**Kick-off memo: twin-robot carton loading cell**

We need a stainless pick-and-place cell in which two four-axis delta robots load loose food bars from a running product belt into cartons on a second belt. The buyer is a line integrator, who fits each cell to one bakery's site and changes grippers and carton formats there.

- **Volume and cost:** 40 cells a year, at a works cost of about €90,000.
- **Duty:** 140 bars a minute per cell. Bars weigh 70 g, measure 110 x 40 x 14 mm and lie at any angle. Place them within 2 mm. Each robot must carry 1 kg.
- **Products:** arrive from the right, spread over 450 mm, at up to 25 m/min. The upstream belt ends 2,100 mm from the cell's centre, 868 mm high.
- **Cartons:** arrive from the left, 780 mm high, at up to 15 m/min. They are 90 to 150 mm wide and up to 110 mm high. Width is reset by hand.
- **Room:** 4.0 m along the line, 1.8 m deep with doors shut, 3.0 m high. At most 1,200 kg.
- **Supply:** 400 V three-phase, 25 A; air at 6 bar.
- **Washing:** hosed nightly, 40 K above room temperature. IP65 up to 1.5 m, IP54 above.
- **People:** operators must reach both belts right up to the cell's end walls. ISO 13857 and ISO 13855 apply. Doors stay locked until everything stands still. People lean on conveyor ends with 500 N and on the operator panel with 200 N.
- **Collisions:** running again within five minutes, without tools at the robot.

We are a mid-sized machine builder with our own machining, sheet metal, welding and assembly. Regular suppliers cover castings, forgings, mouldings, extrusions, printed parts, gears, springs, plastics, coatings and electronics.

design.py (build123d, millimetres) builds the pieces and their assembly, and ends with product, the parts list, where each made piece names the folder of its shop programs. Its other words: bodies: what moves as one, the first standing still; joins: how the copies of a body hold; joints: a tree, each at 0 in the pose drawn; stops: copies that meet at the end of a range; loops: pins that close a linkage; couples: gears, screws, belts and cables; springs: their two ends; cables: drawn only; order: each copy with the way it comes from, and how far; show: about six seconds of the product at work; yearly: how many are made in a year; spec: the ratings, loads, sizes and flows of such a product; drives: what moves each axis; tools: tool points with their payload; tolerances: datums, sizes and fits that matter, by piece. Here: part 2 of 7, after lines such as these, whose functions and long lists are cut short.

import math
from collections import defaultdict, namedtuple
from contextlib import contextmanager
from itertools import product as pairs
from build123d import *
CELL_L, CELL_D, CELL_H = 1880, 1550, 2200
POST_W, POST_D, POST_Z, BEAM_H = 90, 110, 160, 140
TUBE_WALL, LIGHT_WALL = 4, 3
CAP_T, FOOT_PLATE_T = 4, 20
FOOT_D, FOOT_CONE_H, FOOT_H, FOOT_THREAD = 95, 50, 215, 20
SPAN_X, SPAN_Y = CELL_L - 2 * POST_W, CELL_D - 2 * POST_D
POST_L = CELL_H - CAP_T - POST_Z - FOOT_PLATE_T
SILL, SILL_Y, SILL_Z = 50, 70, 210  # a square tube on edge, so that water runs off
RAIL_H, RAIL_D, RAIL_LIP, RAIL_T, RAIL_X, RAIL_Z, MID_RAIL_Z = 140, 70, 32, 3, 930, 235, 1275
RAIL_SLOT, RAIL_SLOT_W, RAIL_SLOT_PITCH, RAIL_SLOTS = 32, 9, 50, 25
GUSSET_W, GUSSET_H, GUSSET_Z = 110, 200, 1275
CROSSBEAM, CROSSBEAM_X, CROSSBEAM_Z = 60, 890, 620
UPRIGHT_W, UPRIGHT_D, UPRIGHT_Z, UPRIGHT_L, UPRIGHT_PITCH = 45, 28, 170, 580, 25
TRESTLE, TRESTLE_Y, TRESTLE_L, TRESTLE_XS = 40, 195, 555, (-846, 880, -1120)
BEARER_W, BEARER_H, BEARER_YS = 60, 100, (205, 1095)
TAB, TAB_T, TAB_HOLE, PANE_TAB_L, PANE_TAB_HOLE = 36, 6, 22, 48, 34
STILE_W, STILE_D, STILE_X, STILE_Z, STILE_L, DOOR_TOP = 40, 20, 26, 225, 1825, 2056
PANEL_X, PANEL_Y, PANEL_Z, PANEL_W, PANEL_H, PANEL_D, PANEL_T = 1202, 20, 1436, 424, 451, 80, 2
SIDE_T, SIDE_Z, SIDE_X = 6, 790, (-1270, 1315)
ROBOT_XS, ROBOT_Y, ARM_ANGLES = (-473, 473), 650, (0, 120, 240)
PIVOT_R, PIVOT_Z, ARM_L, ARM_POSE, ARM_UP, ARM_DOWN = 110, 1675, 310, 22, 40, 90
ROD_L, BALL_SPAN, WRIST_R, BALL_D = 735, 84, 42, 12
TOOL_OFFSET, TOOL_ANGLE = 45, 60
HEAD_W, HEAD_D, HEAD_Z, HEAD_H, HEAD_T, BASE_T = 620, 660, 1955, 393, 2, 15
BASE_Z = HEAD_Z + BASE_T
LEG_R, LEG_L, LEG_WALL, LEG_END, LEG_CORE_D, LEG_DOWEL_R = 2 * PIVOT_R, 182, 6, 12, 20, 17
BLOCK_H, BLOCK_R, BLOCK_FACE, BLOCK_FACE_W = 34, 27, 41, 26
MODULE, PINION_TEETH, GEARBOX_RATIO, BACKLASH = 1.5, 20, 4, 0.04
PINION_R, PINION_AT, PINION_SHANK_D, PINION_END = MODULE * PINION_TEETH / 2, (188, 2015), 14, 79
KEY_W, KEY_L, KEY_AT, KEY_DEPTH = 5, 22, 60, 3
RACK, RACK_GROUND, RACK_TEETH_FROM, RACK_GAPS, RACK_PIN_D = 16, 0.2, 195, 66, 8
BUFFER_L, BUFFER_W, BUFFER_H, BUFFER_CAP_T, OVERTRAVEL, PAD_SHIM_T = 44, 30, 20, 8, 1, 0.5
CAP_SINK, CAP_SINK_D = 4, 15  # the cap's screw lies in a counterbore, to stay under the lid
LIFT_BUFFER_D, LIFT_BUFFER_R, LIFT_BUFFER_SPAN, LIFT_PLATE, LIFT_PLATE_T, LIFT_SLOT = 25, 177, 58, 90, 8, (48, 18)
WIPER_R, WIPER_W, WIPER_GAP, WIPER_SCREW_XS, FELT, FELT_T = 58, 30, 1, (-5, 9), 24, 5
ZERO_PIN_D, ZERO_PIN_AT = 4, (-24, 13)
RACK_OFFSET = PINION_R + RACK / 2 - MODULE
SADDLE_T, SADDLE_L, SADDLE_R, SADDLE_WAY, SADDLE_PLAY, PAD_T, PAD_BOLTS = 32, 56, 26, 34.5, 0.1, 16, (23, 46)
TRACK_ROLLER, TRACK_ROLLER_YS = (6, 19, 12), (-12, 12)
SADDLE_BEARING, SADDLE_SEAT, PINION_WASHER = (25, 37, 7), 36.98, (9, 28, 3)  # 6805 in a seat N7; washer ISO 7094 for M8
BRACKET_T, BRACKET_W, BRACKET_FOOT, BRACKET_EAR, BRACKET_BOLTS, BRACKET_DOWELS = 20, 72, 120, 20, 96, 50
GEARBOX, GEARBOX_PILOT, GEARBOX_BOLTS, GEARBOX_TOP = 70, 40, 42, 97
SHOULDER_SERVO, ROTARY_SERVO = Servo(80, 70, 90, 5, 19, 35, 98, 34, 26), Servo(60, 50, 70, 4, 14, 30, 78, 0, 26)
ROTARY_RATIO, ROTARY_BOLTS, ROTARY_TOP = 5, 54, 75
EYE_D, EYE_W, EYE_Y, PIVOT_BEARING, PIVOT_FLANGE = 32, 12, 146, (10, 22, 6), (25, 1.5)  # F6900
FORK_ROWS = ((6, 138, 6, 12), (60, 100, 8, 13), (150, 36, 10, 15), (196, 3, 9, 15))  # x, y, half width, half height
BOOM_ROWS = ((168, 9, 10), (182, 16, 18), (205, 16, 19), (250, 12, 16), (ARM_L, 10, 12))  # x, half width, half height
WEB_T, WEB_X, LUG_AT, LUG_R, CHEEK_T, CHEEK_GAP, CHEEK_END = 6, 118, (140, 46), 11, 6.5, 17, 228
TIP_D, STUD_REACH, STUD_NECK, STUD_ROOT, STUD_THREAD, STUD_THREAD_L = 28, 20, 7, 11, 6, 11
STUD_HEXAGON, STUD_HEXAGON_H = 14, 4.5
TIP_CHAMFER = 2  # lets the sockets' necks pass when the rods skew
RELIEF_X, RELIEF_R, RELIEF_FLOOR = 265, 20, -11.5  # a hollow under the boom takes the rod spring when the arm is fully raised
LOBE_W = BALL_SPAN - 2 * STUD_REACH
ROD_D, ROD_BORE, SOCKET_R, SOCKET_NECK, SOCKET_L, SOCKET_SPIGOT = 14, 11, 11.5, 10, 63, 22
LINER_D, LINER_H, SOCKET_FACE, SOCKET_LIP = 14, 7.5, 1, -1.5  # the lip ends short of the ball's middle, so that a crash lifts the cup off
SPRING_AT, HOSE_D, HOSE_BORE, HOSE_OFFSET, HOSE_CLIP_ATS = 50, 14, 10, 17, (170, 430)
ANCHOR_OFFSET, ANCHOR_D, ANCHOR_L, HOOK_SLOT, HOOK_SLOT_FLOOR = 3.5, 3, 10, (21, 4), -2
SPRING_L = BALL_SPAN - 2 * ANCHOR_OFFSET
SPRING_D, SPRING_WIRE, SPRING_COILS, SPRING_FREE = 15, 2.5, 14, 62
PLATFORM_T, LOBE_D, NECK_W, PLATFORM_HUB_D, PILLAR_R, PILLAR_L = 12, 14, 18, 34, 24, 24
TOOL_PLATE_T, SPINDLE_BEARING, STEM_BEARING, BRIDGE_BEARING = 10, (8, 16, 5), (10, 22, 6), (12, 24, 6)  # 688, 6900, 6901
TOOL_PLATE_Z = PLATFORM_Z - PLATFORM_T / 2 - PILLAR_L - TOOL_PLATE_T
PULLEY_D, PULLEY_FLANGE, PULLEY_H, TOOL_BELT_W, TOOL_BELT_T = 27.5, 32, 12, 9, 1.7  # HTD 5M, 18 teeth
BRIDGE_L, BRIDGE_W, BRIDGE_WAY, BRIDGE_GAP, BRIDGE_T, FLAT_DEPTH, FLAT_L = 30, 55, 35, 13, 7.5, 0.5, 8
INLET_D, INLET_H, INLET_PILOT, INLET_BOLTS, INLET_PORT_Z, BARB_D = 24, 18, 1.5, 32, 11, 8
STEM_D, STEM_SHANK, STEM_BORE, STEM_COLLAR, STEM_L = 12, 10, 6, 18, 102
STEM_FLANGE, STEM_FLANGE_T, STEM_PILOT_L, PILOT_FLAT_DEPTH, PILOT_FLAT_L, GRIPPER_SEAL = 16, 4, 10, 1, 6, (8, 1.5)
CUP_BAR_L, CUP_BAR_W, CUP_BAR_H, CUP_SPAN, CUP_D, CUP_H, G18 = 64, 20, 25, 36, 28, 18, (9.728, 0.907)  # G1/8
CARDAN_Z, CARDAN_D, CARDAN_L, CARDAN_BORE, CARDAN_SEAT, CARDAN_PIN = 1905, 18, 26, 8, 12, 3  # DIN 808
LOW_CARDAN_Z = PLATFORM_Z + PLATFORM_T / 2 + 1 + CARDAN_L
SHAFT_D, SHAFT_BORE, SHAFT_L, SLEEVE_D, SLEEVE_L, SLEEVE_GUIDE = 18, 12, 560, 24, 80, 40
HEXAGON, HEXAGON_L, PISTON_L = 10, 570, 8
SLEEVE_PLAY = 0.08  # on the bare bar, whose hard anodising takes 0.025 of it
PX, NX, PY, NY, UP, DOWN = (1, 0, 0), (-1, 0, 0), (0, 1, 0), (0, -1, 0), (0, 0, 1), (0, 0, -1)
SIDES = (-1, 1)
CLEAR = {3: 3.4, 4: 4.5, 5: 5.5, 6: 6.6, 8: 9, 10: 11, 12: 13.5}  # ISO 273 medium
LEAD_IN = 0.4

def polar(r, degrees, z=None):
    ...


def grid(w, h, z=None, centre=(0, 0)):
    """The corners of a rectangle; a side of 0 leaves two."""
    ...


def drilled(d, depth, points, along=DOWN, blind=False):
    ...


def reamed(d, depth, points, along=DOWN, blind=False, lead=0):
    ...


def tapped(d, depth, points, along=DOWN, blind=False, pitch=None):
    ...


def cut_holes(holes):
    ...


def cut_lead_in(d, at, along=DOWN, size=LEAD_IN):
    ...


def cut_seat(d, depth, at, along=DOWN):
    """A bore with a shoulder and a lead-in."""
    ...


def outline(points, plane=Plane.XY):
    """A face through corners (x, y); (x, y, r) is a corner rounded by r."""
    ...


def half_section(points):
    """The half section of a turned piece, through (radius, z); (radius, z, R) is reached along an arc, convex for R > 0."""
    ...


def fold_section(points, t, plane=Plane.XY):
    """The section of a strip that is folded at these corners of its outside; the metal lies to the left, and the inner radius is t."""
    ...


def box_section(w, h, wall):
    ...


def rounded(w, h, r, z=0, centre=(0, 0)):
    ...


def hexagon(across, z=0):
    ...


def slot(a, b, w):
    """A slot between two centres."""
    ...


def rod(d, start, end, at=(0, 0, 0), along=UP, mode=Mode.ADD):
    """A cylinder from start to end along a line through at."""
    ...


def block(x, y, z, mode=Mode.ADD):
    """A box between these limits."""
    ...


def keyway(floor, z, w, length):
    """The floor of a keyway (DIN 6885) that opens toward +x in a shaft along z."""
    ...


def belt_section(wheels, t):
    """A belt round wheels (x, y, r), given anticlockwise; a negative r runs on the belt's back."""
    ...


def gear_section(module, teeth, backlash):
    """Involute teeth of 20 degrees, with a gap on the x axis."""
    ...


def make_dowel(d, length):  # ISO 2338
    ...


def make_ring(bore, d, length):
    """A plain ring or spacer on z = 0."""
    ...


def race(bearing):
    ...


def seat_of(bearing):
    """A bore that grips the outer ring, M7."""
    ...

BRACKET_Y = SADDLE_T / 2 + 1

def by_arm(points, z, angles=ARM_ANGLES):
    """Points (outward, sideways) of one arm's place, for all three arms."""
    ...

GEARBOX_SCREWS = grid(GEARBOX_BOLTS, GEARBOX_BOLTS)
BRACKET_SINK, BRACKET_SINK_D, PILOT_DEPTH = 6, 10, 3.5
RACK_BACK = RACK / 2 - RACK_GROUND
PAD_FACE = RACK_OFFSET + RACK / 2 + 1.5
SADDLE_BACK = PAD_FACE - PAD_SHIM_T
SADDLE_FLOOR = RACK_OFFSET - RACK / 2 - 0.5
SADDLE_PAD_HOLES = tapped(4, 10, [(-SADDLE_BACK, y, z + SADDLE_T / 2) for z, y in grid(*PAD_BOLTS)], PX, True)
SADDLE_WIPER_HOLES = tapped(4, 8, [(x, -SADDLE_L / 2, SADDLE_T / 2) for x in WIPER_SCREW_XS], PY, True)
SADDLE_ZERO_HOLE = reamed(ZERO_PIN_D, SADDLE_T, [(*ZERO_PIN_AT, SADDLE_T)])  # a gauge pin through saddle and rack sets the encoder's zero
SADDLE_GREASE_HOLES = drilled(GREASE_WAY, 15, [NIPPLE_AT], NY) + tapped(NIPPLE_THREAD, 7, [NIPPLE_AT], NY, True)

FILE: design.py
def saddle_outline():
    return outline([(-SADDLE_BACK, -SADDLE_L / 2), (SADDLE_R, -SADDLE_L / 2, 12), (SADDLE_R, SADDLE_L / 2, 12), (-SADDLE_BACK, SADDLE_L / 2)])


def make_saddle():
    """Rocks about the pinion and guides the rack in the slot of its back."""
    with BuildPart() as p:
        extrude(saddle_outline(), SADDLE_T)
        rod(SADDLE_WAY, 0, SADDLE_T, mode=Mode.SUBTRACT)
        for z, way in ((0, UP), (SADDLE_T, DOWN)):
            cut_seat(SADDLE_SEAT, SADDLE_BEARING[2], (0, 0, z), way)
        guide = (RACK + SADDLE_PLAY) / 2
        block((-SADDLE_BACK, -SADDLE_FLOOR), (-SADDLE_L, SADDLE_L), (SADDLE_T / 2 - guide, SADDLE_T / 2 + guide), Mode.SUBTRACT)
        cut_holes(SADDLE_PAD_HOLES + SADDLE_WIPER_HOLES + SADDLE_ZERO_HOLE + SADDLE_GREASE_HOLES)
    return p.part


PAD_HOLES = drilled(CLEAR[4], PAD_T, grid(*PAD_BOLTS, PAD_T))
TRACK_ROLLER_Z = RACK_OFFSET + RACK_BACK + TRACK_ROLLER[1] / 2 - PAD_FACE
PAD_PIN_HOLES = reamed(TRACK_ROLLER[0], SADDLE_T, [(SADDLE_T / 2, y, TRACK_ROLLER_Z) for y in TRACK_ROLLER_YS], NX, lead=LEAD_IN)
PAD_WINDOW = (TRACK_ROLLER[2] + 0.1, SADDLE_L - 7, 3.5)


def make_rack_pad():
    """Carries the two sealed rollers that hold the rack in mesh, with 105 N each, 315 at the peak."""
    with BuildPart() as p:
        extrude(rounded(SADDLE_T, SADDLE_L, 2), PAD_T)
        extrude(rounded(*PAD_WINDOW), PAD_T, mode=Mode.SUBTRACT)
        cut_holes(PAD_HOLES + PAD_PIN_HOLES)
    return p.part


def make_track_roller():
    _, d, w = TRACK_ROLLER
    with BuildPart() as p:
        rod(d, 0.5, w - 0.5)
        rod(race(TRACK_ROLLER) + 0.1, 0, w, mode=Mode.SUBTRACT)
    return p.part


WIPER_TOP, WIPER_WAY, WIPER_GRIP = Plane((-RACK_OFFSET, -SADDLE_L / 2, 0), x_dir=PX, z_dir=PY), RACK + 0.6, 18
WIPER_SINKS = drilled(8, WIPER_R - SADDLE_L / 2 - WIPER_GRIP, [(x, -WIPER_R, 0) for x in WIPER_SCREW_XS], PY, True)
WIPER_HOLES = drilled(CLEAR[4], WIPER_GRIP + 1, [(x, -SADDLE_L / 2, 0) for x in WIPER_SCREW_XS], NY)


def wiper_outline(z):
    with BuildSketch() as sketch:
        Circle(WIPER_R)
        with Locations((0, WIPER_R - SADDLE_L / 2)):
            Rectangle(3 * WIPER_R, 2 * WIPER_R, mode=Mode.SUBTRACT)
    return Plane.XY.offset(z) * sketch.face()


def make_rack_wiper():
    """A sector about the pinion: it keeps the base plate's slot shut while the saddle rocks, and carries the felt."""
    with BuildPart() as p:
        extrude(wiper_outline(0), WIPER_W / 2, both=True)
        with BuildSketch(WIPER_TOP):
            Rectangle(WIPER_WAY, WIPER_WAY)
        extrude(amount=-WIPER_R, mode=Mode.SUBTRACT)
        extrude(WIPER_TOP * rounded(FELT, FELT, 3.5), -FELT_T, mode=Mode.SUBTRACT)
        cut_holes(WIPER_SINKS + WIPER_HOLES)
    return p.part


def make_rack_collar(length, width, t):
    """A soft block that fits round the rack."""
    with BuildPart() as p:
        extrude(rounded(length, width, 3.5), t)
        block((-RACK_BACK, RACK / 2), (-RACK / 2, RACK / 2), (0, t), Mode.SUBTRACT)
    return p.part


def make_wiper_felt():
    """Wipes spare grease off the teeth's tips and the rack's sides and back on its way out of the head."""
    return make_rack_collar(FELT, FELT, FELT_T)


def make_pad_shim():
    """Laminated; layers of 0.05 are peeled off until the mesh has no play that can be felt."""
    with BuildPart() as p:
        extrude(rounded(6.8, SADDLE_L, 1), PAD_SHIM_T)
        cut_holes(drilled(4.2, PAD_SHIM_T, grid(0, PAD_BOLTS[1], PAD_SHIM_T)))
    return p.part


PINION_JOURNAL, PINION_TIP, PINION_FACE = SADDLE_BEARING[0] / 2 + 0.005, PINION_R + MODULE, RACK / 2  # the journal is k5
PINION_START = 0.3 - SADDLE_T / 2  # it ends inside its bearing, so that the end washer clamps the inner ring to the shoulder
PINION_BLANK = [
    (0, PINION_START), (PINION_JOURNAL - 0.5, PINION_START), (PINION_JOURNAL, PINION_START + 0.5), (PINION_JOURNAL, -PINION_FACE - 1), (13, -PINION_FACE - 1), (13, -PINION_FACE),
    (PINION_TIP, -PINION_FACE), (PINION_TIP, PINION_FACE), (PINION_SHANK_D / 2 - 0.01, PINION_FACE), (PINION_SHANK_D / 2 - 0.01, PINION_END - 0.8), (PINION_SHANK_D / 2 - 0.8, PINION_END), (0, PINION_END),
]
PINION_HOLE = tapped(6, 16, [(0, 0, PINION_END)], blind=True)
PINION_WASHER_HOLE = tapped(8, 15, [(0, 0, PINION_START)], UP, True)
PINION_KEY_AT = KEY_AT - 12


def make_pinion():
    with BuildPart() as p:
        revolve(half_section(PINION_BLANK), Axis.Z)
        rod(2 * PINION_TIP + 1, -PINION_FACE, PINION_FACE, mode=Mode.SUBTRACT)
        extrude(gear_section(MODULE, PINION_TEETH, BACKLASH), PINION_FACE, both=True)
        extrude(keyway(PINION_SHANK_D / 2 - KEY_DEPTH, PINION_KEY_AT, KEY_W, KEY_L), KEY_W, mode=Mode.SUBTRACT)
        cut_holes(PINION_HOLE + PINION_WASHER_HOLE)
    return p.part


def lug_at(raised):
    return Vector(PIVOT_R, 0, PIVOT_Z) + Vector(LUG_AT[0], 0, LUG_AT[1]).rotate(Axis.Y, -raised)


def rack_pose(raised):
    """How far the rack stands out from the pinion to its pin, and how it leans, with the arm raised so many degrees."""
    span = Vector(PINION_AT[0], 0, PINION_AT[1]) - lug_at(raised)
    return math.sqrt(span.length**2 - RACK_OFFSET**2), math.degrees(math.atan2(span.X, span.Z) - math.asin(RACK_OFFSET / span.length))


# Just beyond the arm's range, a buffer on the rack's top meets the saddle, or a pin through the rack meets a plate on two buffers.
# Either gives 10 mm, and stops the drive from full speed (30 J) with about 9 kN.
RACK_L = math.ceil(rack_pose(-ARM_DOWN - OVERTRAVEL)[0] + SADDLE_L / 2 + BUFFER_H)
LIFT_PLATE_Z, STRIKER_D, STRIKER_L = HEAD_Z - BUFFER_H - LIFT_PLATE_T, 6, 32
STRIKER_Z = round((LIFT_PLATE_Z - STRIKER_D / 2 - lug_at(ARM_UP + OVERTRAVEL).Z) / math.cos(math.radians(rack_pose(ARM_UP + OVERTRAVEL)[1])))
RACK_OUT, RACK_LEAN = rack_pose(ARM_POSE)
STRIKER_HOLE = reamed(STRIKER_D - 0.02, RACK, [(0, -RACK / 2, STRIKER_Z)], PY, lead=LEAD_IN)  # a press fit
RACK_HOLES = [
    *reamed(ZERO_PIN_D, RACK, [(RACK_OFFSET + ZERO_PIN_AT[0], -RACK / 2, RACK_OUT + ZERO_PIN_AT[1])], PY),
    *tapped(8, 14, [(0, 0, RACK_L)], blind=True),
]
RACK_BUSH_D, RACK_STEP = 10, math.pi * MODULE
RACK_GAP_ZS = [RACK_TEETH_FROM + k * RACK_STEP for k in range(RACK_GAPS)]
RACK_EYE = reamed(RACK_BUSH_D, RACK, [(0, -RACK / 2, 0)], PY, lead=LEAD_IN)
RACK_HEEL = 10


def make_rack():
    """The eye is the origin; the teeth face +x, and the back is ground for the rollers. The pinion greases the flanks."""
    line, slope = RACK / 2 - MODULE, math.tan(math.radians(20))
    half = lambda x: RACK_STEP / 4 + BACKLASH / 2 + (x - line) * slope
    root, out = line - 1.25 * MODULE, RACK / 2 + 0.2
    with BuildPart() as p:
        block((-RACK_BACK, RACK / 2), (-RACK / 2, RACK / 2), (-RACK_HEEL, RACK_L))
        with BuildSketch(Plane.XZ):
            with Locations([(0, z) for z in RACK_GAP_ZS]):
                Polygon((root, -half(root)), (out, -half(out)), (out, half(out)), (root, half(root)), align=None)
        extrude(amount=RACK, both=True, mode=Mode.SUBTRACT)
        cut_holes(RACK_EYE + STRIKER_HOLE + RACK_HOLES)
    return p.part


def make_striker():  # ISO 8734
    return make_dowel(STRIKER_D, STRIKER_L)


def make_rack_buffer():
    return make_rack_collar(BUFFER_L, BUFFER_W, BUFFER_H)


CAP_SINK_HOLE = drilled(CAP_SINK_D, CAP_SINK, [(0, 0, BUFFER_CAP_T)], blind=True)


def make_buffer_cap():
    return make_plate(rounded(BUFFER_L, BUFFER_W, 3.5), BUFFER_CAP_T, drilled(CLEAR[8], BUFFER_CAP_T, [(0, 0, BUFFER_CAP_T)]) + CAP_SINK_HOLE)


LIFT_BUFFER_HOLE, LIFT_STUD_L = tapped(6, 7, [(0, 0, BUFFER_H)]), 10


def make_lift_buffer():
    with BuildPart() as p:
        rod(LIFT_BUFFER_D, 0, BUFFER_H)
        rod(6, -LIFT_STUD_L, 0)
        cut_holes(LIFT_BUFFER_HOLE)
    return p.part


LIFT_PLATE_HOLES = drilled(CLEAR[6], LIFT_PLATE_T, grid(0, LIFT_BUFFER_SPAN, LIFT_PLATE_T))


def make_lift_plate():
    return make_plate(rounded(LIFT_PLATE, LIFT_PLATE, 20), LIFT_PLATE_T, LIFT_PLATE_HOLES, rounded(*LIFT_SLOT, 1.5))


def servo_screws(servo, z):
    return [polar(servo.bolt_circle / 2, 45 + 90 * k, z) for k in range(4)]


def servo_section(servo, z, inset=0):
    """The frame of a servomotor: a square with its corners cut away for the screws."""
    a, b = servo.flange / 2 - inset, (servo.bolt_circle / 2 - servo.bolt - 1.5) * math.sqrt(2) - servo.flange / 2
    return outline([(x, y, 3) for x, y in ((a, -b), (a, b), (b, a), (-b, a), (-a, b), (-a, -b), (-b, -a), (b, -a))], Plane.XY.offset(z))


def make_servo_stator(servo):
    """The flange stands on z = 0; the sockets look toward +y."""
    with BuildPart() as p:
        extrude(rounded(servo.flange, servo.flange, 5), 8)
        extrude(servo_section(servo, 8), servo.stator_l - 8)
        rod(servo.pilot, -3, 0)
        block((-11, 11), (servo.flange / 2, servo.flange / 2 + 16), (servo.stator_l - 28, servo.stator_l - 4))
        rod(servo.shaft + 0.1, -3, servo.stator_l, mode=Mode.SUBTRACT)
        rod(0.56 * servo.flange + 1, 13.9, servo.stator_l - 5.9, mode=Mode.SUBTRACT)
        cut_holes(drilled(CLEAR[servo.bolt], 8, servo_screws(servo, 8)))
    return p.part


def make_servo_rotor(servo):
    with BuildPart() as p:
        rod(servo.shaft, -servo.shaft_l, servo.stator_l)
        rod(0.56 * servo.flange, 14, servo.stator_l - 6)
        rod(10, servo.stator_l, servo.stator_l + servo.brake_l + 14)
    return p.part


def make_servo_brake(servo):
    with BuildPart() as p:
        extrude(servo_section(servo, 0), servo.brake_l)
        rod(12, servo.flange / 2, servo.flange / 2 + 10, (0, 0, servo.brake_l / 2), PY)
        rod(servo.shaft + 2, 0, 1, mode=Mode.SUBTRACT)
        rod(10.2, 0, servo.brake_l, mode=Mode.SUBTRACT)
    return p.part


def make_servo_encoder(servo):
    with BuildPart() as p:
        extrude(servo_section(servo, 0, 4), servo.encoder_l)
        chamfer(p.edges().group_by(Axis.Z)[-1], 2)
        block((-8, 8), (servo.flange / 2 - 4, servo.flange / 2 + 10), (5, 20))
        rod(servo.shaft + 2, 0, 1, mode=Mode.SUBTRACT)
        rod(10.2, 0, 15, mode=Mode.SUBTRACT)
    return p.part


GEARBOX_SEAT = PINION_END - BRACKET_Y - BRACKET_T
GEARBOX_MOTOR = Plane((0, GEARBOX_TOP, -GEARBOX / 2), x_dir=DOWN, z_dir=PY)
COLLAR_Z, COLLAR_WALL, COLLAR_SEAT = (-17, -5), 9.5, 4


def collar_screw(servo):
    """Where the head of the screw bears that clamps a gearbox's hub to the motor's shaft."""
    return servo.shaft / 2 + 3.5, COLLAR_SEAT, sum(COLLAR_Z) / 2


def collar_thread(servo):
    x, _, z = collar_screw(servo)
    return tapped(4, 14, [(x, -0.75, z)], NY)


def make_collar_room(servo):
    """Room for the clamping hub under the motor's flange, and the way in for its screw."""
    with BuildPart() as p:
        rod(servo.shaft + 2 * COLLAR_WALL + 2, COLLAR_Z[0] - 1, 0)
        rod(8, 0, servo.flange, collar_screw(servo), PY)
    return p.part


GEARBOX_HOLES = [
    *tapped(5, 13, [(*q, 0) for q in GEARBOX_SCREWS]),
    *tapped(5, 12, [tuple(GEARBOX_MOTOR.from_local_coords(q)) for q in servo_screws(SHOULDER_SERVO, 0)], NY),
]


def make_gearbox_case():
    """The mounting face is z = 0, the motor's axis runs along y."""
    axis = (0, 0, -GEARBOX / 2)
    with BuildPart() as p:
        extrude(rounded(GEARBOX, GEARBOX, 6), -GEARBOX)
        rod(GEARBOX_PILOT - 0.03, 0, 3)
        rod(GEARBOX - 2, GEARBOX / 2, GEARBOX_TOP - 14, axis, PY)
        extrude(GEARBOX_MOTOR * rounded(SHOULDER_SERVO.flange, SHOULDER_SERVO.flange, 5), -14)
        rod(25.1, -GEARBOX, 3, mode=Mode.SUBTRACT)
        rod(30.2, -GEARBOX + 9.9, -9.9, mode=Mode.SUBTRACT)
        for d, start in ((10.1, 0), (32.1, 54.9), (SHOULDER_SERVO.pilot + 0.03, GEARBOX_TOP - PILOT_DEPTH)):
            rod(d, start, GEARBOX_TOP, axis, PY, Mode.SUBTRACT)
        add(GEARBOX_MOTOR * make_collar_room(SHOULDER_SERVO), mode=Mode.SUBTRACT)
        cut_holes(GEARBOX_HOLES)
    return p.part


def make_gearbox_output():
    with BuildPart() as p:
        rod(25, -GEARBOX, 2)
        rod(30, -GEARBOX + 10, -10)
        rod(PINION_SHANK_D, -GEARBOX_SEAT, 2, mode=Mode.SUBTRACT)
        block((0, PINION_SHANK_D / 2 + 2.3), (-KEY_W / 2, KEY_W / 2), (-GEARBOX_SEAT, 2), Mode.SUBTRACT)
        rod(CLEAR[6], -GEARBOX, 0, mode=Mode.SUBTRACT)
    return p.part

def make_gearbox_input(servo, sun):
    """Sun shaft and clamping hub; the motor's flange is z = 0."""
    with BuildPart() as p:
        rod(servo.shaft + 13, -servo.shaft_l - 7, COLLAR_Z[0])
        rod(servo.shaft + 2 * COLLAR_WALL, *COLLAR_Z)
        rod(10, -sun, -servo.shaft_l)
        rod(servo.shaft, -servo.shaft_l - 1, 0, mode=Mode.SUBTRACT)
        block((0, servo.flange), (-0.75, 0.75), (COLLAR_Z[0] - 8, 0), Mode.SUBTRACT)
        cut_holes(drilled(7.6, 20, [collar_screw(servo)], PY) + drilled(CLEAR[4], COLLAR_SEAT, [collar_screw(servo)], NY) + collar_thread(servo))
    return p.part


ROTARY_MOTOR = Pos(0, 0, ROTARY_TOP) * Rot(0, 0, -45)
ROTARY_HOLES = tapped(4, 12, [tuple((ROTARY_MOTOR * Pos(q)).position) for q in servo_screws(ROTARY_SERVO, 0)])
CARDAN_PIN_AT = CARDAN_L - CARDAN_SEAT / 2


def make_rotary_gearbox_case():
    with BuildPart() as p:
        extrude(rounded(ROTARY_BOLTS + 12, ROTARY_BOLTS + 12, 5), 8)
        rod(GEARBOX_PILOT - 0.03, -3, 0)
        rod(54, 8, ROTARY_TOP - 14)
        extrude(ROTARY_MOTOR * rounded(ROTARY_SERVO.flange, ROTARY_SERVO.flange, 5), -14)
        for d, start, end in ((12.1, -3, 40), (30.2, 4.9, 20.1), (ROTARY_SERVO.shaft + 13.1, 37.9, ROTARY_TOP), (ROTARY_SERVO.pilot + 0.03, ROTARY_TOP - PILOT_DEPTH, ROTARY_TOP)):
            rod(d, start, end, mode=Mode.SUBTRACT)
        add(ROTARY_MOTOR * make_collar_room(ROTARY_SERVO), mode=Mode.SUBTRACT)
        cut_holes(ROTARY_HOLES + drilled(CLEAR[5], 8, grid(ROTARY_BOLTS, ROTARY_BOLTS, 8)))
    return p.part


def make_rotary_gearbox_output():
    centre = CARDAN_Z - BASE_Z
    with BuildPart() as p:
        rod(30, 5, 20)
        rod(11, 13, 20, mode=Mode.SUBTRACT)
        rod(12, centre + CARDAN_L, 5)
        rod(CARDAN_BORE - 0.02, centre + CARDAN_L - CARDAN_SEAT + 0.5, 0)
        rod(CARDAN_PIN, -6, 6, (0, 0, centre + CARDAN_PIN_AT), PX, Mode.SUBTRACT)
    return p.part


# ================================================================ robot: arms
ARM_EYES = [h for s in SIDES for h in reamed(seat_of(PIVOT_BEARING), 2 * EYE_W, [(0, s * EYE_Y, 0)], (0, -s, 0), lead=LEAD_IN)]
ARM_LUG_HOLE = reamed(RACK_PIN_D, CHEEK_GAP + 2 * CHEEK_T, [(LUG_AT[0], -CHEEK_GAP / 2 - CHEEK_T, LUG_AT[1])], PY)
ARM_TIP_HOLES = [h for s in SIDES for h in tapped(STUD_THREAD, 14, [(ARM_L, s * LOBE_W / 2, 0)], (0, -s, 0), True)]


def oval(x, y, half_width, half_height):
    with BuildSketch() as sketch:
        Ellipse(half_height, half_width)
    return Plane((x, y, 0), x_dir=DOWN, z_dir=PX) * sketch.face()


def make_upper_arm_casting(stock=0):
    """A Y that pivots about the y axis and points along x."""
    (lug_x, lug_z), (_, near, far, _) = LUG_AT, FORK_ROWS
    web_y = near[1] + (far[1] - near[1]) * (WEB_X - near[0]) / (far[0] - near[0])
    with BuildPart() as p:
        loft([oval(x, 0, w, h) for x, w, h in BOOM_ROWS])
        for side in SIDES:
            loft([oval(x, side * y, w, h) for x, y, w, h in FORK_ROWS])
            rod(EYE_D, side * (EYE_Y - EYE_W), side * (EYE_Y + stock), along=PY)
        rod(2 * RELIEF_R, -LOBE_W / 2, LOBE_W / 2, (RELIEF_X, 0, RELIEF_FLOOR - RELIEF_R), PY, Mode.SUBTRACT)
        rod(TIP_D, -LOBE_W / 2 - stock, LOBE_W / 2 + stock, (ARM_L, 0, 0), PY)
        chamfer(p.edges(Select.LAST).filter_by(GeomType.CIRCLE), TIP_CHAMFER + stock)
        with BuildSketch():
            with BuildLine():
                rim = ThreePointArc((WEB_X - 22, -web_y - 16), (WEB_X + 8, 0), (WEB_X - 22, web_y + 16))
                Polyline(rim @ 1, (BOOM_ROWS[1][0] + 8, 6), (BOOM_ROWS[1][0] + 8, -6), rim @ 0)
            make_face()
        extrude(amount=WEB_T / 2, both=True)
        cheek = [(lug_x - LUG_R, 0), (CHEEK_END - 20, 0), (CHEEK_END - 20, 9), (lug_x + 8, lug_z + LUG_R, LUG_R), (lug_x - LUG_R, lug_z + LUG_R, LUG_R)]
        for side in SIDES:
            extrude(outline(cheek, Plane.XZ.offset(side * CHEEK_GAP / 2)), side * CHEEK_T)
    return p.part


def make_upper_arm():
    with BuildPart() as p:
        add(make_upper_arm_casting())
        cut_holes(ARM_EYES + ARM_LUG_HOLE + ARM_TIP_HOLES)
    return p.part


PIVOT_SPACER_L = LEG_R * math.sin(math.radians(60)) - BLOCK_FACE - EYE_Y - PIVOT_FLANGE[1]  # a pack of shims, made up to leave no end play
PIVOT_SHOULDER, RACK_PIN_L = 8, CHEEK_GAP + 2 * CHEEK_T
STUD_WAIST, STUD_CORNER = polar(BALL_D / 2, -45), STUD_HEXAGON / math.sqrt(3)
BALL_STUD = [
    (0, -STUD_THREAD_L), (STUD_THREAD / 2 - 0.7, -STUD_THREAD_L), (STUD_THREAD / 2, 0.7 - STUD_THREAD_L), (STUD_THREAD / 2, -2), (2.3, -2), (2.3, 0), (STUD_ROOT / 2, 0),
    (STUD_ROOT / 2, STUD_HEXAGON_H), (STUD_NECK / 2, STUD_REACH - BALL_D / 2), (STUD_NECK / 2, STUD_REACH + 2 * STUD_WAIST[1] + STUD_NECK / 2),
    (STUD_WAIST[0], STUD_REACH + STUD_WAIST[1]), (0, STUD_REACH + BALL_D / 2, BALL_D / 2),
]


def make_ball_stud():
    """From bar that is sold quenched and tempered. A deep socket over the ball tightens it to 8 N m, which keeps its collar shut up to 700 N."""
    with BuildPart() as p:
        revolve(half_section(BALL_STUD), Axis.Z)
        extrude(hexagon(STUD_HEXAGON), STUD_HEXAGON_H)
    return p.part


SOCKET_WAIST = polar(SOCKET_R, 45)
SOCKET_BLANK = [
    (0, -SOCKET_R), (*SOCKET_WAIST, SOCKET_R), (SOCKET_NECK / 2, 2 * SOCKET_WAIST[1] - SOCKET_NECK / 2), (SOCKET_NECK / 2, 30), (ROD_D / 2, 42), (ROD_D / 2, SOCKET_L), (ROD_BORE / 2 - 0.05, SOCKET_L),
    (ROD_BORE / 2 - 0.05, SOCKET_L + SOCKET_SPIGOT - 0.8), (ROD_BORE / 2 - 0.8, SOCKET_L + SOCKET_SPIGOT), (0, SOCKET_L + SOCKET_SPIGOT),
]
SOCKET_HOLE = reamed(ANCHOR_D - 0.03, ROD_D, [(ANCHOR_OFFSET, ROD_D / 2, SPRING_AT)], NY)  # a press fit
SOCKET_RELIEF = SOCKET_R + 0.5


def hook_slot():
    length, width = HOOK_SLOT
    return Plane((HOOK_SLOT_FLOOR, 0, SPRING_AT), x_dir=UP, z_dir=PX) * slot(*grid(length - width, 0), width)


def make_socket():
    """The ball's centre is the origin, the rod runs along z, and the cup opens toward +x."""
    with BuildPart() as p:
        revolve(half_section(SOCKET_BLANK), Axis.Z)
        block((SOCKET_FACE, SOCKET_RELIEF), (-SOCKET_RELIEF, SOCKET_RELIEF), (-SOCKET_RELIEF, SOCKET_RELIEF), Mode.SUBTRACT)
        rod(LINER_D, -LINER_H, SOCKET_FACE, along=PX, mode=Mode.SUBTRACT)
        cut_lead_in(LINER_D, (SOCKET_FACE, 0, 0), NX, SOCKET_FACE - SOCKET_LIP)
        extrude(hook_slot(), ROD_D, mode=Mode.SUBTRACT)
        cut_holes(SOCKET_HOLE)
    return p.part


LINER_SEAT, LINER_VENT, LINER_R = BALL_D / 2 + 0.025, 2, LINER_D / 2 + 0.04
LINER = [
    (LINER_VENT, -LINER_H), (LINER_R - 0.5, -LINER_H), (LINER_R, 0.5 - LINER_H), (LINER_R, SOCKET_LIP), (math.sqrt(LINER_SEAT**2 - SOCKET_LIP**2), SOCKET_LIP),
    (LINER_VENT, -math.sqrt(LINER_SEAT**2 - LINER_VENT**2), -LINER_SEAT),
]


def make_liner():
    """The spring seats it on the ball without play up to 610 N in a square rod and 440 N at a skew of 35 degrees, where 1 kg asks for 360; a crash lifts it off."""
    with BuildPart() as p:
        revolve(half_section(LINER), Axis.Z)
    return p.part


def make_spring_anchor():  # ISO 8734
    """The spring's hook rolls on this pin. It lies near the rod's axis, so that the spring hardly stretches as the rods skew."""
    return make_dowel(ANCHOR_D, ANCHOR_L)


def make_hose_clip():
    with BuildPart() as p:
        for y, bore in ((0, ROD_D), (HOSE_OFFSET, HOSE_D + 1)):
            rod(bore + 4, -3, 3, (0, y, 0))
        for y, bore in ((0, ROD_D - 0.08), (HOSE_OFFSET, HOSE_D + 1)):
            rod(bore, -3, 3, (0, y, 0), mode=Mode.SUBTRACT)
    return p.part


def make_rod_spring():  # 187 N between straight rods, and 160 once they have bowed to it; coils and hooks, which reach 12 to their pins, are undrawn
    return make_ring(SPRING_D - 2 * SPRING_WIRE, SPRING_D, SPRING_L)


# ================================================================ robot: platform and tool
TOOL_AT = polar(TOOL_OFFSET, TOOL_ANGLE)
PILLARS = [polar(PILLAR_R, a) for a in ARM_ANGLES]
SPINDLE_PASS, STEM_PASS, BRIDGE_PASS = 14, 19, 21
PLATFORM_HOLES = tapped(4, PLATFORM_T, [(*q, -PLATFORM_T / 2) for q in PILLARS], UP)
PLATFORM_STUD_HOLES = [h for a in ARM_ANGLES for s in SIDES for h in tapped(STUD_THREAD, 14, by_arm([(WRIST_R, s * LOBE_W / 2)], 0, [a]), polar(-s, a + 90, 0), True)]


def platform_outline(z):
    inner, outer = WRIST_R - LOBE_D / 2, WRIST_R + LOBE_D / 2
    half = [(inner - 2, NECK_W / 2, 4.5), (inner, LOBE_W / 2, 1), (outer, LOBE_W / 2, 1)]
    lobe = [(x, -y, r) for x, y, r in half] + half[::-1] + [(*polar(PLATFORM_HUB_D / 2 - 3, 60), 8)]
    return outline([(*tuple(Vector(x, y).rotate(Axis.Z, a))[:2], r) for a in ARM_ANGLES for x, y, r in lobe], Plane.XY.offset(z))


def make_platform():
    with BuildPart() as p:
        extrude(platform_outline(0), PLATFORM_T / 2, both=True)
        rod(SPINDLE_PASS, -PLATFORM_T, PLATFORM_T, mode=Mode.SUBTRACT)
        cut_seat(seat_of(SPINDLE_BEARING), SPINDLE_BEARING[2], (0, 0, -PLATFORM_T / 2), UP)
        cut_holes(PLATFORM_HOLES + PLATFORM_STUD_HOLES)
    return p.part


INLET_SCREWS = [tuple(Vector(TOOL_AT) + Vector(polar(s * INLET_BOLTS / 2, TOOL_ANGLE + 90)))[:2] for s in SIDES]
BRIDGE_AT, BRIDGE_H = Pos(TOOL_AT) * Rot(0, 0, TOOL_ANGLE), BRIDGE_GAP + BRIDGE_T
BRIDGE_SCREWS, BRIDGE_DOWELS = [grid(0, (BRIDGE_W + BRIDGE_WAY) / 2, centre=(x, 0)) for x in (-3.5, 4.5)]
BRIDGE_END = [(9, BRIDGE_W / 2, 3), (BRIDGE_L / 2, 8, 8)]
BRIDGE_HOLES = drilled(CLEAR[4], BRIDGE_H, [(*q, 0) for q in BRIDGE_SCREWS]) + reamed(3, 8, [(*q, 0) for q in BRIDGE_DOWELS], blind=True)


def over_bridge(points):
    return [tuple((BRIDGE_AT * Pos(*q, TOOL_PLATE_T)).position) for q in points]


TOOL_PLATE_HOLES = [
    *drilled(CLEAR[4], TOOL_PLATE_T, [(*q, TOOL_PLATE_T) for q in PILLARS]),
    *tapped(3, TOOL_PLATE_T, [(*q, TOOL_PLATE_T) for q in INLET_SCREWS]),
    *tapped(4, TOOL_PLATE_T, over_bridge(BRIDGE_SCREWS)),
    *reamed(3, TOOL_PLATE_T, over_bridge(BRIDGE_DOWELS)),
]
TOOL_PLATE_SEATS = ((0, 0), SPINDLE_PASS, seat_of(SPINDLE_BEARING), SPINDLE_BEARING[2]), (TOOL_AT, STEM_PASS, seat_of(STEM_BEARING), STEM_BEARING[2] + INLET_PILOT)


def tool_plate_outline():
    half = [(-PILLAR_R - 6, 5, 3), (-6, 16, 8), (12, 29, 6), *[(TOOL_OFFSET + x, y, r) for x, y, r in BRIDGE_END]]
    return Rot(0, 0, TOOL_ANGLE) * outline([(x, -y, r) for x, y, r in half] + half[::-1])


def make_tool_plate():
    with BuildPart() as p:
        extrude(tool_plate_outline(), TOOL_PLATE_T)
        for at, way, seat, depth in TOOL_PLATE_SEATS:
            rod(way, 0, TOOL_PLATE_T, (*at, 0), mode=Mode.SUBTRACT)
            cut_seat(seat, depth, (*at, TOOL_PLATE_T))
        cut_holes(TOOL_PLATE_HOLES)
    return p.part


def bridge_outline():
    half = BRIDGE_END + [(x, -y, r) for x, y, r in BRIDGE_END[::-1]]
    return outline(half + [(-x, -y, r) for x, y, r in half])


def make_stem_bridge():
    """Hangs under the tool plate, astride the stem's pulley, with the lower bearing in its floor. With its two screws out, it comes off with stem and belt."""
    with BuildPart() as p:
        extrude(bridge_outline(), BRIDGE_H, dir=DOWN)
        block((-BRIDGE_L, BRIDGE_L), (-BRIDGE_WAY / 2, BRIDGE_WAY / 2), (-BRIDGE_GAP, 0), Mode.SUBTRACT)
        rod(BRIDGE_PASS, -BRIDGE_H, 0, mode=Mode.SUBTRACT)
        cut_seat(seat_of(BRIDGE_BEARING), BRIDGE_BEARING[2], (0, 0, -BRIDGE_GAP))
        cut_holes(BRIDGE_HOLES)
    return p.part


# The spindle's and the stem's z = 0 is the underside of the tool plate.
SPINDLE_TOP, SPINDLE_R = LOW_CARDAN_Z - CARDAN_L + CARDAN_SEAT - 0.5 - TOOL_PLATE_Z, SPINDLE_BEARING[0] / 2
PULLEY_Z, FLAT_Z = -(BRIDGE_GAP + PULLEY_H) / 2, -BRIDGE_GAP / 2
SPINDLE = [
    (0, PULLEY_Z), (SPINDLE_R - 0.5, PULLEY_Z), (SPINDLE_R, PULLEY_Z + 0.5), (SPINDLE_R, TOOL_PLATE_T), (5, TOOL_PLATE_T), (5, TOOL_PLATE_T + PILLAR_L - 0.1),
    (SPINDLE_R, TOOL_PLATE_T + PILLAR_L - 0.1), (SPINDLE_R, SPINDLE_TOP - 0.5), (SPINDLE_R - 0.5, SPINDLE_TOP), (0, SPINDLE_TOP),
]
SPINDLE_PIN_HOLE = reamed(CARDAN_PIN, CARDAN_BORE, [(SPINDLE_R, 0, LOW_CARDAN_Z - CARDAN_PIN_AT - TOOL_PLATE_Z)], NX)


def cut_flat(r):
    """For a pulley's set screw."""
    block((r - FLAT_DEPTH, r), (-r, r), (FLAT_Z - FLAT_L / 2, FLAT_Z + FLAT_L / 2), Mode.SUBTRACT)


def make_spindle():
    with BuildPart() as p:
        revolve(half_section(SPINDLE), Axis.Z)
        cut_flat(SPINDLE_R)
        cut_holes(SPINDLE_PIN_HOLE)
    return p.part


STEM_TOP, STEM_SHOULDER_Z, STEM_COLLAR_Z, STEM_FLANGE_Z = TOOL_PLATE_T + 7, TOOL_PLATE_T - INLET_PILOT - STEM_BEARING[2], -BRIDGE_H - 2, STEM_PILOT_L - STEM_L
STEM_JOURNAL_R, STEM_PILOT_R, PILOT_FLAT_Z = STEM_BEARING[0] / 2 - 0.005, STEM_D / 2 - 0.015, STEM_PILOT_L / 2 - STEM_L  # the upper journal slides into its bearing
STEM_NOSE_R, SEAL_CORD, SEAL_GROOVE, SEAL_Z = STEM_BEARING[0] / 2 - 0.1, 1, 8.35, (TOOL_PLATE_T + 3.5, TOOL_PLATE_T + 5)
STEM_FOOT = [
    (STEM_PILOT_R - 0.7, -STEM_L), (STEM_PILOT_R, 0.7 - STEM_L), (STEM_PILOT_R, STEM_FLANGE_Z), (STEM_FLANGE / 2, STEM_FLANGE_Z), (STEM_FLANGE / 2, STEM_FLANGE_Z + STEM_FLANGE_T),
    (STEM_SHANK / 2, STEM_FLANGE_Z + 2 * STEM_FLANGE_T), (STEM_SHANK / 2, STEM_COLLAR_Z - 26), (STEM_COLLAR / 2, STEM_COLLAR_Z - 2),
]
STEM_JOURNALS = [
    (STEM_COLLAR / 2, STEM_COLLAR_Z), (STEM_D / 2, STEM_COLLAR_Z + 3), (STEM_D / 2, STEM_SHOULDER_Z - 0.3), (STEM_D / 2 - 0.3, STEM_SHOULDER_Z),
    (STEM_JOURNAL_R, STEM_SHOULDER_Z), (STEM_JOURNAL_R, TOOL_PLATE_T - 1), (STEM_NOSE_R, TOOL_PLATE_T),
]
STEM_GROOVE = [(STEM_NOSE_R, SEAL_Z[0]), (SEAL_GROOVE / 2, SEAL_Z[0]), (SEAL_GROOVE / 2, SEAL_Z[1]), (STEM_NOSE_R, SEAL_Z[1])]
STEM_TIP = [(STEM_NOSE_R, STEM_TOP - 0.5), (STEM_NOSE_R - 0.5, STEM_TOP)]


def make_tool_stem():
    """A gripper slides onto the pilot up to the flange, and its screw clocks it on the flat. Axis 4 is zeroed with that flat square to the bridge."""
    with BuildPart() as p:
        revolve(half_section([(STEM_BORE / 2, -STEM_L), *STEM_FOOT, *STEM_JOURNALS, *STEM_GROOVE, *STEM_TIP, (STEM_BORE / 2, STEM_TOP)]), Axis.Z)
        cut_flat(STEM_D / 2)
        block((-STEM_D, STEM_D), (STEM_D / 2 - PILOT_FLAT_DEPTH, STEM_D), (PILOT_FLAT_Z - PILOT_FLAT_L / 2, PILOT_FLAT_Z + PILOT_FLAT_L / 2), Mode.SUBTRACT)
    return p.part


PULLEY_SCREW_ANGLES = (0, 120)
PULLEY_HOLES = [h for a in PULLEY_SCREW_ANGLES for h in tapped(4, PULLEY_D / 2 - 3, [polar(PULLEY_D / 2, a, PULLEY_H / 2)], polar(-1, a, 0))]


def make_pulley(bore, flange_z):  # the teeth are undrawn
    """Its two set screws end at least 0.4 under the teeth's roots. The spindle's has its flange above and the stem's below, so that the endless belt slides onto both."""
    with BuildPart() as p:
        rod(PULLEY_D, 0, PULLEY_H)
        rod(PULLEY_FLANGE, flange_z, flange_z + 1)
        rod(bore, 0, PULLEY_H, mode=Mode.SUBTRACT)
        cut_holes(PULLEY_HOLES)
    return p.part


def make_tool_belt():
    """Steel cords, in a length that is sorted for fixed centres."""
    with BuildPart() as p:
        extrude(belt_section([(0, 0, PULLEY_D / 2), (*TOOL_AT, PULLEY_D / 2)], TOOL_BELT_T), TOOL_BELT_W)
    return p.part


INLET_RELIEF, INLET_PILOT_D, INLET_DEPTH = 18, STEM_BEARING[1] - 0.05, 16
INLET_HOLES = drilled(CLEAR[3], INLET_H, grid(0, INLET_BOLTS, 0), UP)
INLET_PORT = reamed(BARB_D + 0.03, INLET_D / 2 - 1.5, [(INLET_D / 2, 0, INLET_PORT_Z)], NX)


def inlet_outline():
    half = [(INLET_D / 2, 9, 4), (4, INLET_BOLTS / 2 + 5, 3)]
    return outline([(x, -y, r) for x, y, r in half[::-1]] + half + [(-x, y, r) for x, y, r in half[::-1]] + [(-x, -y, r) for x, y, r in half])


def make_vacuum_inlet():
    """Its pilot enters the upper bearing's seat and holds the bearing down; it seals round the stem's upper end."""
    with BuildPart() as p:
        extrude(inlet_outline(), INLET_H)
        rod(INLET_PILOT_D, -INLET_PILOT, 0)
        chamfer(p.edges().sort_by(Axis.Z)[0], LEAD_IN)
        rod(INLET_RELIEF, -INLET_PILOT, 0, mode=Mode.SUBTRACT)
        cut_seat(STEM_BEARING[0], INLET_DEPTH, (0, 0, 0), UP)
        cut_holes(INLET_HOLES + INLET_PORT)
    return p.part


def make_hose_tail():
    with BuildPart() as p:
        revolve(half_section([(3, -6), (BARB_D / 2, -6), (BARB_D / 2, 0), (6, 0), (6, 3), (5, 3), (5, 10), (6, 10), (4.5, 16), (3, 16)]), Axis.Z)
    return p.part


CUP_BAR_WAY_Z, CUP_BAR_WAY = 10, 5
CUP_BAR_SEAT, CUP_BAR_CLAMP_Z = STEM_PILOT_L + 0.8 * GRIPPER_SEAL[1], CUP_BAR_H - STEM_PILOT_L / 2
CUP_BAR_TOP_HOLES = drilled(STEM_BORE, CUP_BAR_H - CUP_BAR_WAY_Z + 3, [(0, 0, CUP_BAR_H)], blind=True)
CUP_BAR_CLAMP_HOLES = drilled(CLEAR[5], CUP_BAR_L / 4, [(-CUP_BAR_L / 2, 0, CUP_BAR_CLAMP_Z)], PX, True) + tapped(5, 11, [(-CUP_BAR_L / 4, 0, CUP_BAR_CLAMP_Z)], PX)
CUP_BAR_CUP_HOLES = tapped(G18[0], 7, grid(CUP_SPAN, 0, 0), UP, True, G18[1]) + drilled(STEM_BORE, CUP_BAR_WAY_Z + 3, grid(CUP_SPAN, 0, 0), UP, True)
CUP_BAR_WAY_HOLES = drilled(CUP_BAR_WAY, (CUP_BAR_L + CUP_SPAN) / 2 - 1, [(CUP_BAR_L / 2, 0, CUP_BAR_WAY_Z)], NX, True) + tapped(6, 8, [(CUP_BAR_L / 2, 0, CUP_BAR_WAY_Z)], NX, True)


def make_cup_bar():
    """The gripper is a format part, changed with the product: these two cups pull 46 N, which is three times what slides 70 g off them at 10 g."""
    with BuildPart() as p:
        extrude(rounded(CUP_BAR_L, CUP_BAR_W, 5), CUP_BAR_H)
        cut_seat(STEM_D, CUP_BAR_SEAT, (0, 0, CUP_BAR_H))
        cut_holes(CUP_BAR_TOP_HOLES + CUP_BAR_CUP_HOLES + CUP_BAR_WAY_HOLES + CUP_BAR_CLAMP_HOLES)
    return p.part


def make_suction_cup():
    """One and a half bellows under a G1/8 nipple."""
    lip, waist = CUP_D / 2, CUP_D / 2 - 5
    with BuildPart() as p:
        revolve(half_section([
            (2.5, 6), (2.5, -5), (lip - 2, -7.5), (waist - 1.5, -12), (lip - 1.5, -CUP_H), (lip, -CUP_H), (waist + 1, -12), (lip, -8), (lip, -6.5), (waist, -3), (waist, 0), (G18[0] / 2, 0), (G18[0] / 2, 6),
        ]), Axis.Z)
    return p.part


# ================================================================ robot: rotary shaft
def make_cardan_yoke():
    """The cross's centre is the origin, the hub points along +z, and the ears lie on the y axis."""
    with BuildPart() as p:
        with BuildSketch(Plane.XZ):
            with Locations((0, 7)):
                SlotCenterToCenter(14, 9, rotation=90)
        extrude(amount=CARDAN_D / 2, both=True)
        rod(CARDAN_D, -5, CARDAN_L, mode=Mode.INTERSECT)
        block((-5, 5), (-5.05, 5.05), (-5, CARDAN_L), Mode.SUBTRACT)
        rod(CARDAN_D, CARDAN_L - CARDAN_SEAT - 2, CARDAN_L)
        rod(CARDAN_BORE, CARDAN_L - CARDAN_SEAT, CARDAN_L, mode=Mode.SUBTRACT)
        rod(4.06, -CARDAN_D, CARDAN_D, along=PY, mode=Mode.SUBTRACT)
        rod(CARDAN_PIN, -CARDAN_D, CARDAN_D, (0, 0, CARDAN_PIN_AT), PX, Mode.SUBTRACT)
    return p.part


def make_cardan_cross():
    with BuildPart() as p:
        Box(10, 10, 8)
        for way in (PX, PY):
            rod(4, 0.5 - CARDAN_D / 2, CARDAN_D / 2 - 0.5, along=way)
    return p.part


PLUG_COLLAR, PLUG_L, SPIGOT_R, SPIGOT_L = 3, 20, CARDAN_BORE / 2 - 0.01, CARDAN_SEAT - 0.5
SHAFT_PLUG = [
    (0, -PLUG_COLLAR - PLUG_L), (SHAFT_BORE / 2 - 0.8, -PLUG_COLLAR - PLUG_L), (SHAFT_BORE / 2 - 0.05, 0.75 - PLUG_COLLAR - PLUG_L), (SHAFT_BORE / 2 - 0.05, -PLUG_COLLAR), (SHAFT_D / 2, -PLUG_COLLAR),
    (SHAFT_D / 2, 0), (SPIGOT_R, 0), (SPIGOT_R, SPIGOT_L - 0.5), (SPIGOT_R - 0.5, SPIGOT_L), (0, SPIGOT_L),
]
PLUG_PIN_HOLE = reamed(CARDAN_PIN, CARDAN_BORE, [(0, CARDAN_BORE / 2, CARDAN_SEAT / 2)], NY)
PLUG_TUBE_HOLE = reamed(CARDAN_PIN, SHAFT_D, [(SHAFT_D / 2, 0, -PLUG_COLLAR - PLUG_L / 2)], NX)


def make_shaft_plug():
    with BuildPart() as p:
        revolve(half_section(SHAFT_PLUG), Axis.Z)
        cut_holes(PLUG_PIN_HOLE + PLUG_TUBE_HOLE)
    return p.part


SLEEVE_SCREW_Z, SHAFT_VENT_ZS = 20, (SLEEVE_L - SLEEVE_GUIDE + 10, SHAFT_L - PLUG_L - 10)
SHAFT_TUBE_HOLES = [
    *reamed(CARDAN_PIN, SHAFT_D, [(SHAFT_D / 2, 0, SHAFT_L - PLUG_L / 2)], NX),
    *[h for s in SIDES for h in tapped(3, 4, [(0, s * SHAFT_D / 2, SLEEVE_SCREW_Z)], (0, -s, 0))],
    *drilled(4, SHAFT_D, [(SHAFT_D / 2, 0, z) for z in SHAFT_VENT_ZS], NX),  # the piston breathes, and wash water drains
]


def make_shaft_tube():
    with BuildPart() as p:
        add(make_ring(SHAFT_BORE, SHAFT_D, SHAFT_L))
        cut_holes(SHAFT_TUBE_HOLES)
    return p.part


SLEEVE_HOLES = [h for s in SIDES for h in drilled(3.1, 4, [(0, s * SLEEVE_D / 2, SLEEVE_SCREW_Z)], (0, -s, 0))]
SLEEVE_HEXAGON, SLEEVE_SEAT_R = HEXAGON + SLEEVE_PLAY, SHAFT_D / 2 - 0.04
SLEEVE = [
    (HEXAGON / 2, -SLEEVE_GUIDE), (SLEEVE_D / 2 - 2, -SLEEVE_GUIDE), (SLEEVE_D / 2, 2 - SLEEVE_GUIDE), (SLEEVE_D / 2, SLEEVE_L - SLEEVE_GUIDE - 1), (SLEEVE_D / 2 - 1, SLEEVE_L - SLEEVE_GUIDE),
    (SLEEVE_SEAT_R, SLEEVE_L - SLEEVE_GUIDE), (SLEEVE_SEAT_R, 0), (HEXAGON / 2, 0),
]


def make_shaft_sleeve():  # of a food-safe bearing grade, acetal filled with PTFE
    """Pressed onto the tube. The bar slides freely in its guide, which bears only the torque and the shaft's own inertia, and leaves the tool 0.6 degrees each way."""
    with BuildPart() as p:
        revolve(half_section(SLEEVE), Axis.Z)
        extrude(hexagon(SLEEVE_HEXAGON), -SLEEVE_GUIDE, mode=Mode.SUBTRACT)
        cut_holes(SLEEVE_HOLES)
    return p.part


HEXAGON_HOLES = reamed(CARDAN_PIN, CARDAN_BORE, [(0, CARDAN_BORE / 2, -CARDAN_SEAT / 2)], NY) + tapped(4, 10, [(0, 0, HEXAGON_L)], blind=True)


def make_shaft_bar():
    with BuildPart() as p:
        extrude(hexagon(HEXAGON), HEXAGON_L)
        revolve(half_section([(0, -SPIGOT_L), (SPIGOT_R - 0.5, -SPIGOT_L), (SPIGOT_R, 0.5 - SPIGOT_L), (SPIGOT_R, 0), (0, 0)]), Axis.Z)
        cut_holes(HEXAGON_HOLES)
    return p.part


PISTON_R = SHAFT_BORE / 2 - 0.15
PISTON = [(CLEAR[4] / 2, 0), (PISTON_R - 0.5, 0), (PISTON_R, 0.5), (PISTON_R, PISTON_L - 0.5), (PISTON_R - 0.5, PISTON_L), (CLEAR[4] / 2, PISTON_L)]


def make_shaft_piston():
    with BuildPart() as p:
        revolve(half_section(PISTON), Axis.Z)
    return p.part


# ================================================================ frame
PANEL_ARM_Y, GROMMET_HOLE, BEAM_ENTRY_Y, POST_FOOT_Z = PANEL_Y + PANEL_D / 2, 22, 1290, POST_Z + FOOT_PLATE_T
FLANGE_ROOM, BARB_ROOM, DRAW_HOLE = 30, 25, 50  # holes that clear a grommet, and one through which cables are drawn
END_BEAM_HOLES = drilled(GROMMET_HOLE, TUBE_WALL, [(0, -BEAM_H / 2, BEAM_ENTRY_Y - POST_D)], PY)  # the panel's cables run in the frame
PANEL_POST_HOLES = [
    *drilled(GROMMET_HOLE, TUBE_WALL, [(POST_W / 2, PANEL_ARM_Y - POST_D / 2, PANEL_Z - POST_FOOT_Z)], NX),
    *drilled(GROMMET_HOLE, TUBE_WALL, [(0, POST_D / 2, CELL_H - BEAM_H / 2 - POST_FOOT_Z)], NY),
]
TUBES = {  # width, height, wall, length
    "Post": (POST_W, POST_D, TUBE_WALL, POST_L),
    "Long beam": (POST_D, BEAM_H, TUBE_WALL, SPAN_X),
    "End beam": (POST_W, BEAM_H, TUBE_WALL, SPAN_Y),
    "Sill": (SILL, SILL, LIGHT_WALL, SPAN_X),
    "Bearer": (BEARER_W, BEARER_H, TUBE_WALL, SPAN_X),
    "Crossbeam": (CROSSBEAM, CROSSBEAM, LIGHT_WALL, SPAN_Y),
    "Trestle": (TRESTLE, TRESTLE, LIGHT_WALL, TRESTLE_L),
    "Trestle leg": (TRESTLE, TRESTLE, LIGHT_WALL, SIDE_Z - TRESTLE - CROSSBEAM_Z - CROSSBEAM / 2),
    "Door stile": (STILE_W, STILE_D, LIGHT_WALL, STILE_L),
}


def make_tube(name, holes=()):
    w, h, wall, length = TUBES[name]
    with BuildPart() as p:
        extrude(box_section(w, h, wall), length)
        cut_holes(holes)
    return p.part


def make_post():
    return make_tube("Post")


def make_panel_post():
    return make_tube("Post", PANEL_POST_HOLES)


def make_long_beam():
    return make_tube("Long beam")


def make_end_beam():
    return make_tube("End beam", END_BEAM_HOLES)

def make_sill():
    return make_tube("Sill")


def make_bearer():
    return make_tube("Bearer")


def make_crossbeam():
    return make_tube("Crossbeam")


def make_trestle():
    return make_tube("Trestle")


def make_trestle_leg():
    return make_tube("Trestle leg")


def make_plate(face, t, holes=(), cut_out=None):
    """A flat piece on z = 0."""
    with BuildPart() as p:
        extrude(face, t)
        if cut_out:
            extrude(cut_out, t, mode=Mode.SUBTRACT)
        cut_holes(holes)
    return p.part


def on_top(points, t):
    return [(*q, t) for q in points]


def make_post_cap():
    return make_plate(rounded(POST_W, POST_D, 2 * TUBE_WALL), CAP_T)


def make_panel_post_cap():
    """With its plug out, the panel's cables are led round the corner by hand."""
    return make_plate(rounded(POST_W, POST_D, 2 * TUBE_WALL), CAP_T, drilled(DRAW_HOLE, CAP_T, [(0, 0, CAP_T)]))


FOOT_PLATE_HOLES = [
    *drilled(CLEAR[8], POST_W / 2 - 25, [(-POST_W / 2, 0, FOOT_PLATE_T / 2)], PX, True),  # a brass-tipped set screw locks the foot
    *tapped(8, 17, [(-25, 0, FOOT_PLATE_T / 2)], PX),
    *tapped(FOOT_THREAD, FOOT_PLATE_T, [(0, 0, FOOT_PLATE_T)]),
]


def make_foot_plate():
    return make_plate(rounded(POST_W, POST_D, 2 * TUBE_WALL), FOOT_PLATE_T, FOOT_PLATE_HOLES)


def make_foot():
    stem = FOOT_THREAD / 2
    with BuildPart() as p:
        revolve(half_section([(0, 0), (FOOT_D / 2, 0), (FOOT_D / 2, 6), (stem + 3, FOOT_CONE_H), (stem, FOOT_CONE_H), (stem, FOOT_H), (0, FOOT_H)]), Axis.Z)
        for side in SIDES:
            block((-stem, stem), (side * 8, side * 12), (FOOT_CONE_H + 3, FOOT_CONE_H + 17), Mode.SUBTRACT)
    return p.part


def make_end_rail():
    """A lipped channel along z; its web lies on x = 0."""
    half = [(RAIL_D, RAIL_H / 2 - RAIL_LIP), (RAIL_D, RAIL_H / 2), (0, RAIL_H / 2)]
    with BuildPart() as p:
        extrude(fold_section(half + [(x, -y) for x, y in half[::-1]], RAIL_T), SPAN_Y / 2, both=True)
        with BuildSketch(Plane.YZ):
            with GridLocations(0, RAIL_SLOT_PITCH, 1, RAIL_SLOTS):
                SlotOverall(RAIL_SLOT, RAIL_SLOT_W, rotation=90)
        extrude(amount=RAIL_T, mode=Mode.SUBTRACT)
    return p.part


def make_rail_gusset():
    return make_plate(rounded(GUSSET_W, GUSSET_H, 6), TAB_T, drilled(9, TAB_T, grid(GUSSET_W - 44, GUSSET_H - 44, TAB_T)))


def make_upright():
    """A perforated channel along z; its web lies on x = 0."""
    with BuildPart() as p:
        extrude(fold_section([(UPRIGHT_D, UPRIGHT_W / 2), (0, UPRIGHT_W / 2), (0, -UPRIGHT_W / 2), (UPRIGHT_D, -UPRIGHT_W / 2)], RAIL_T), UPRIGHT_L)
        cut_holes(drilled(9, RAIL_T, [(0, 0, z) for z in range(UPRIGHT_PITCH, UPRIGHT_L - 10, UPRIGHT_PITCH)], PX))
    return p.part


def lug_outline(length, width, r):
    """The edge at x = 0 is welded."""
    return outline([(0, -width / 2), (length, -width / 2, r), (length, width / 2, r), (0, width / 2)])


TAB_HOLES = tapped(6, TAB_T, [(TAB_HOLE, 0, TAB_T)])
PANE_TAB_HOLES = tapped(6, TAB_T, [(PANE_TAB_HOLE, 0, TAB_T)])
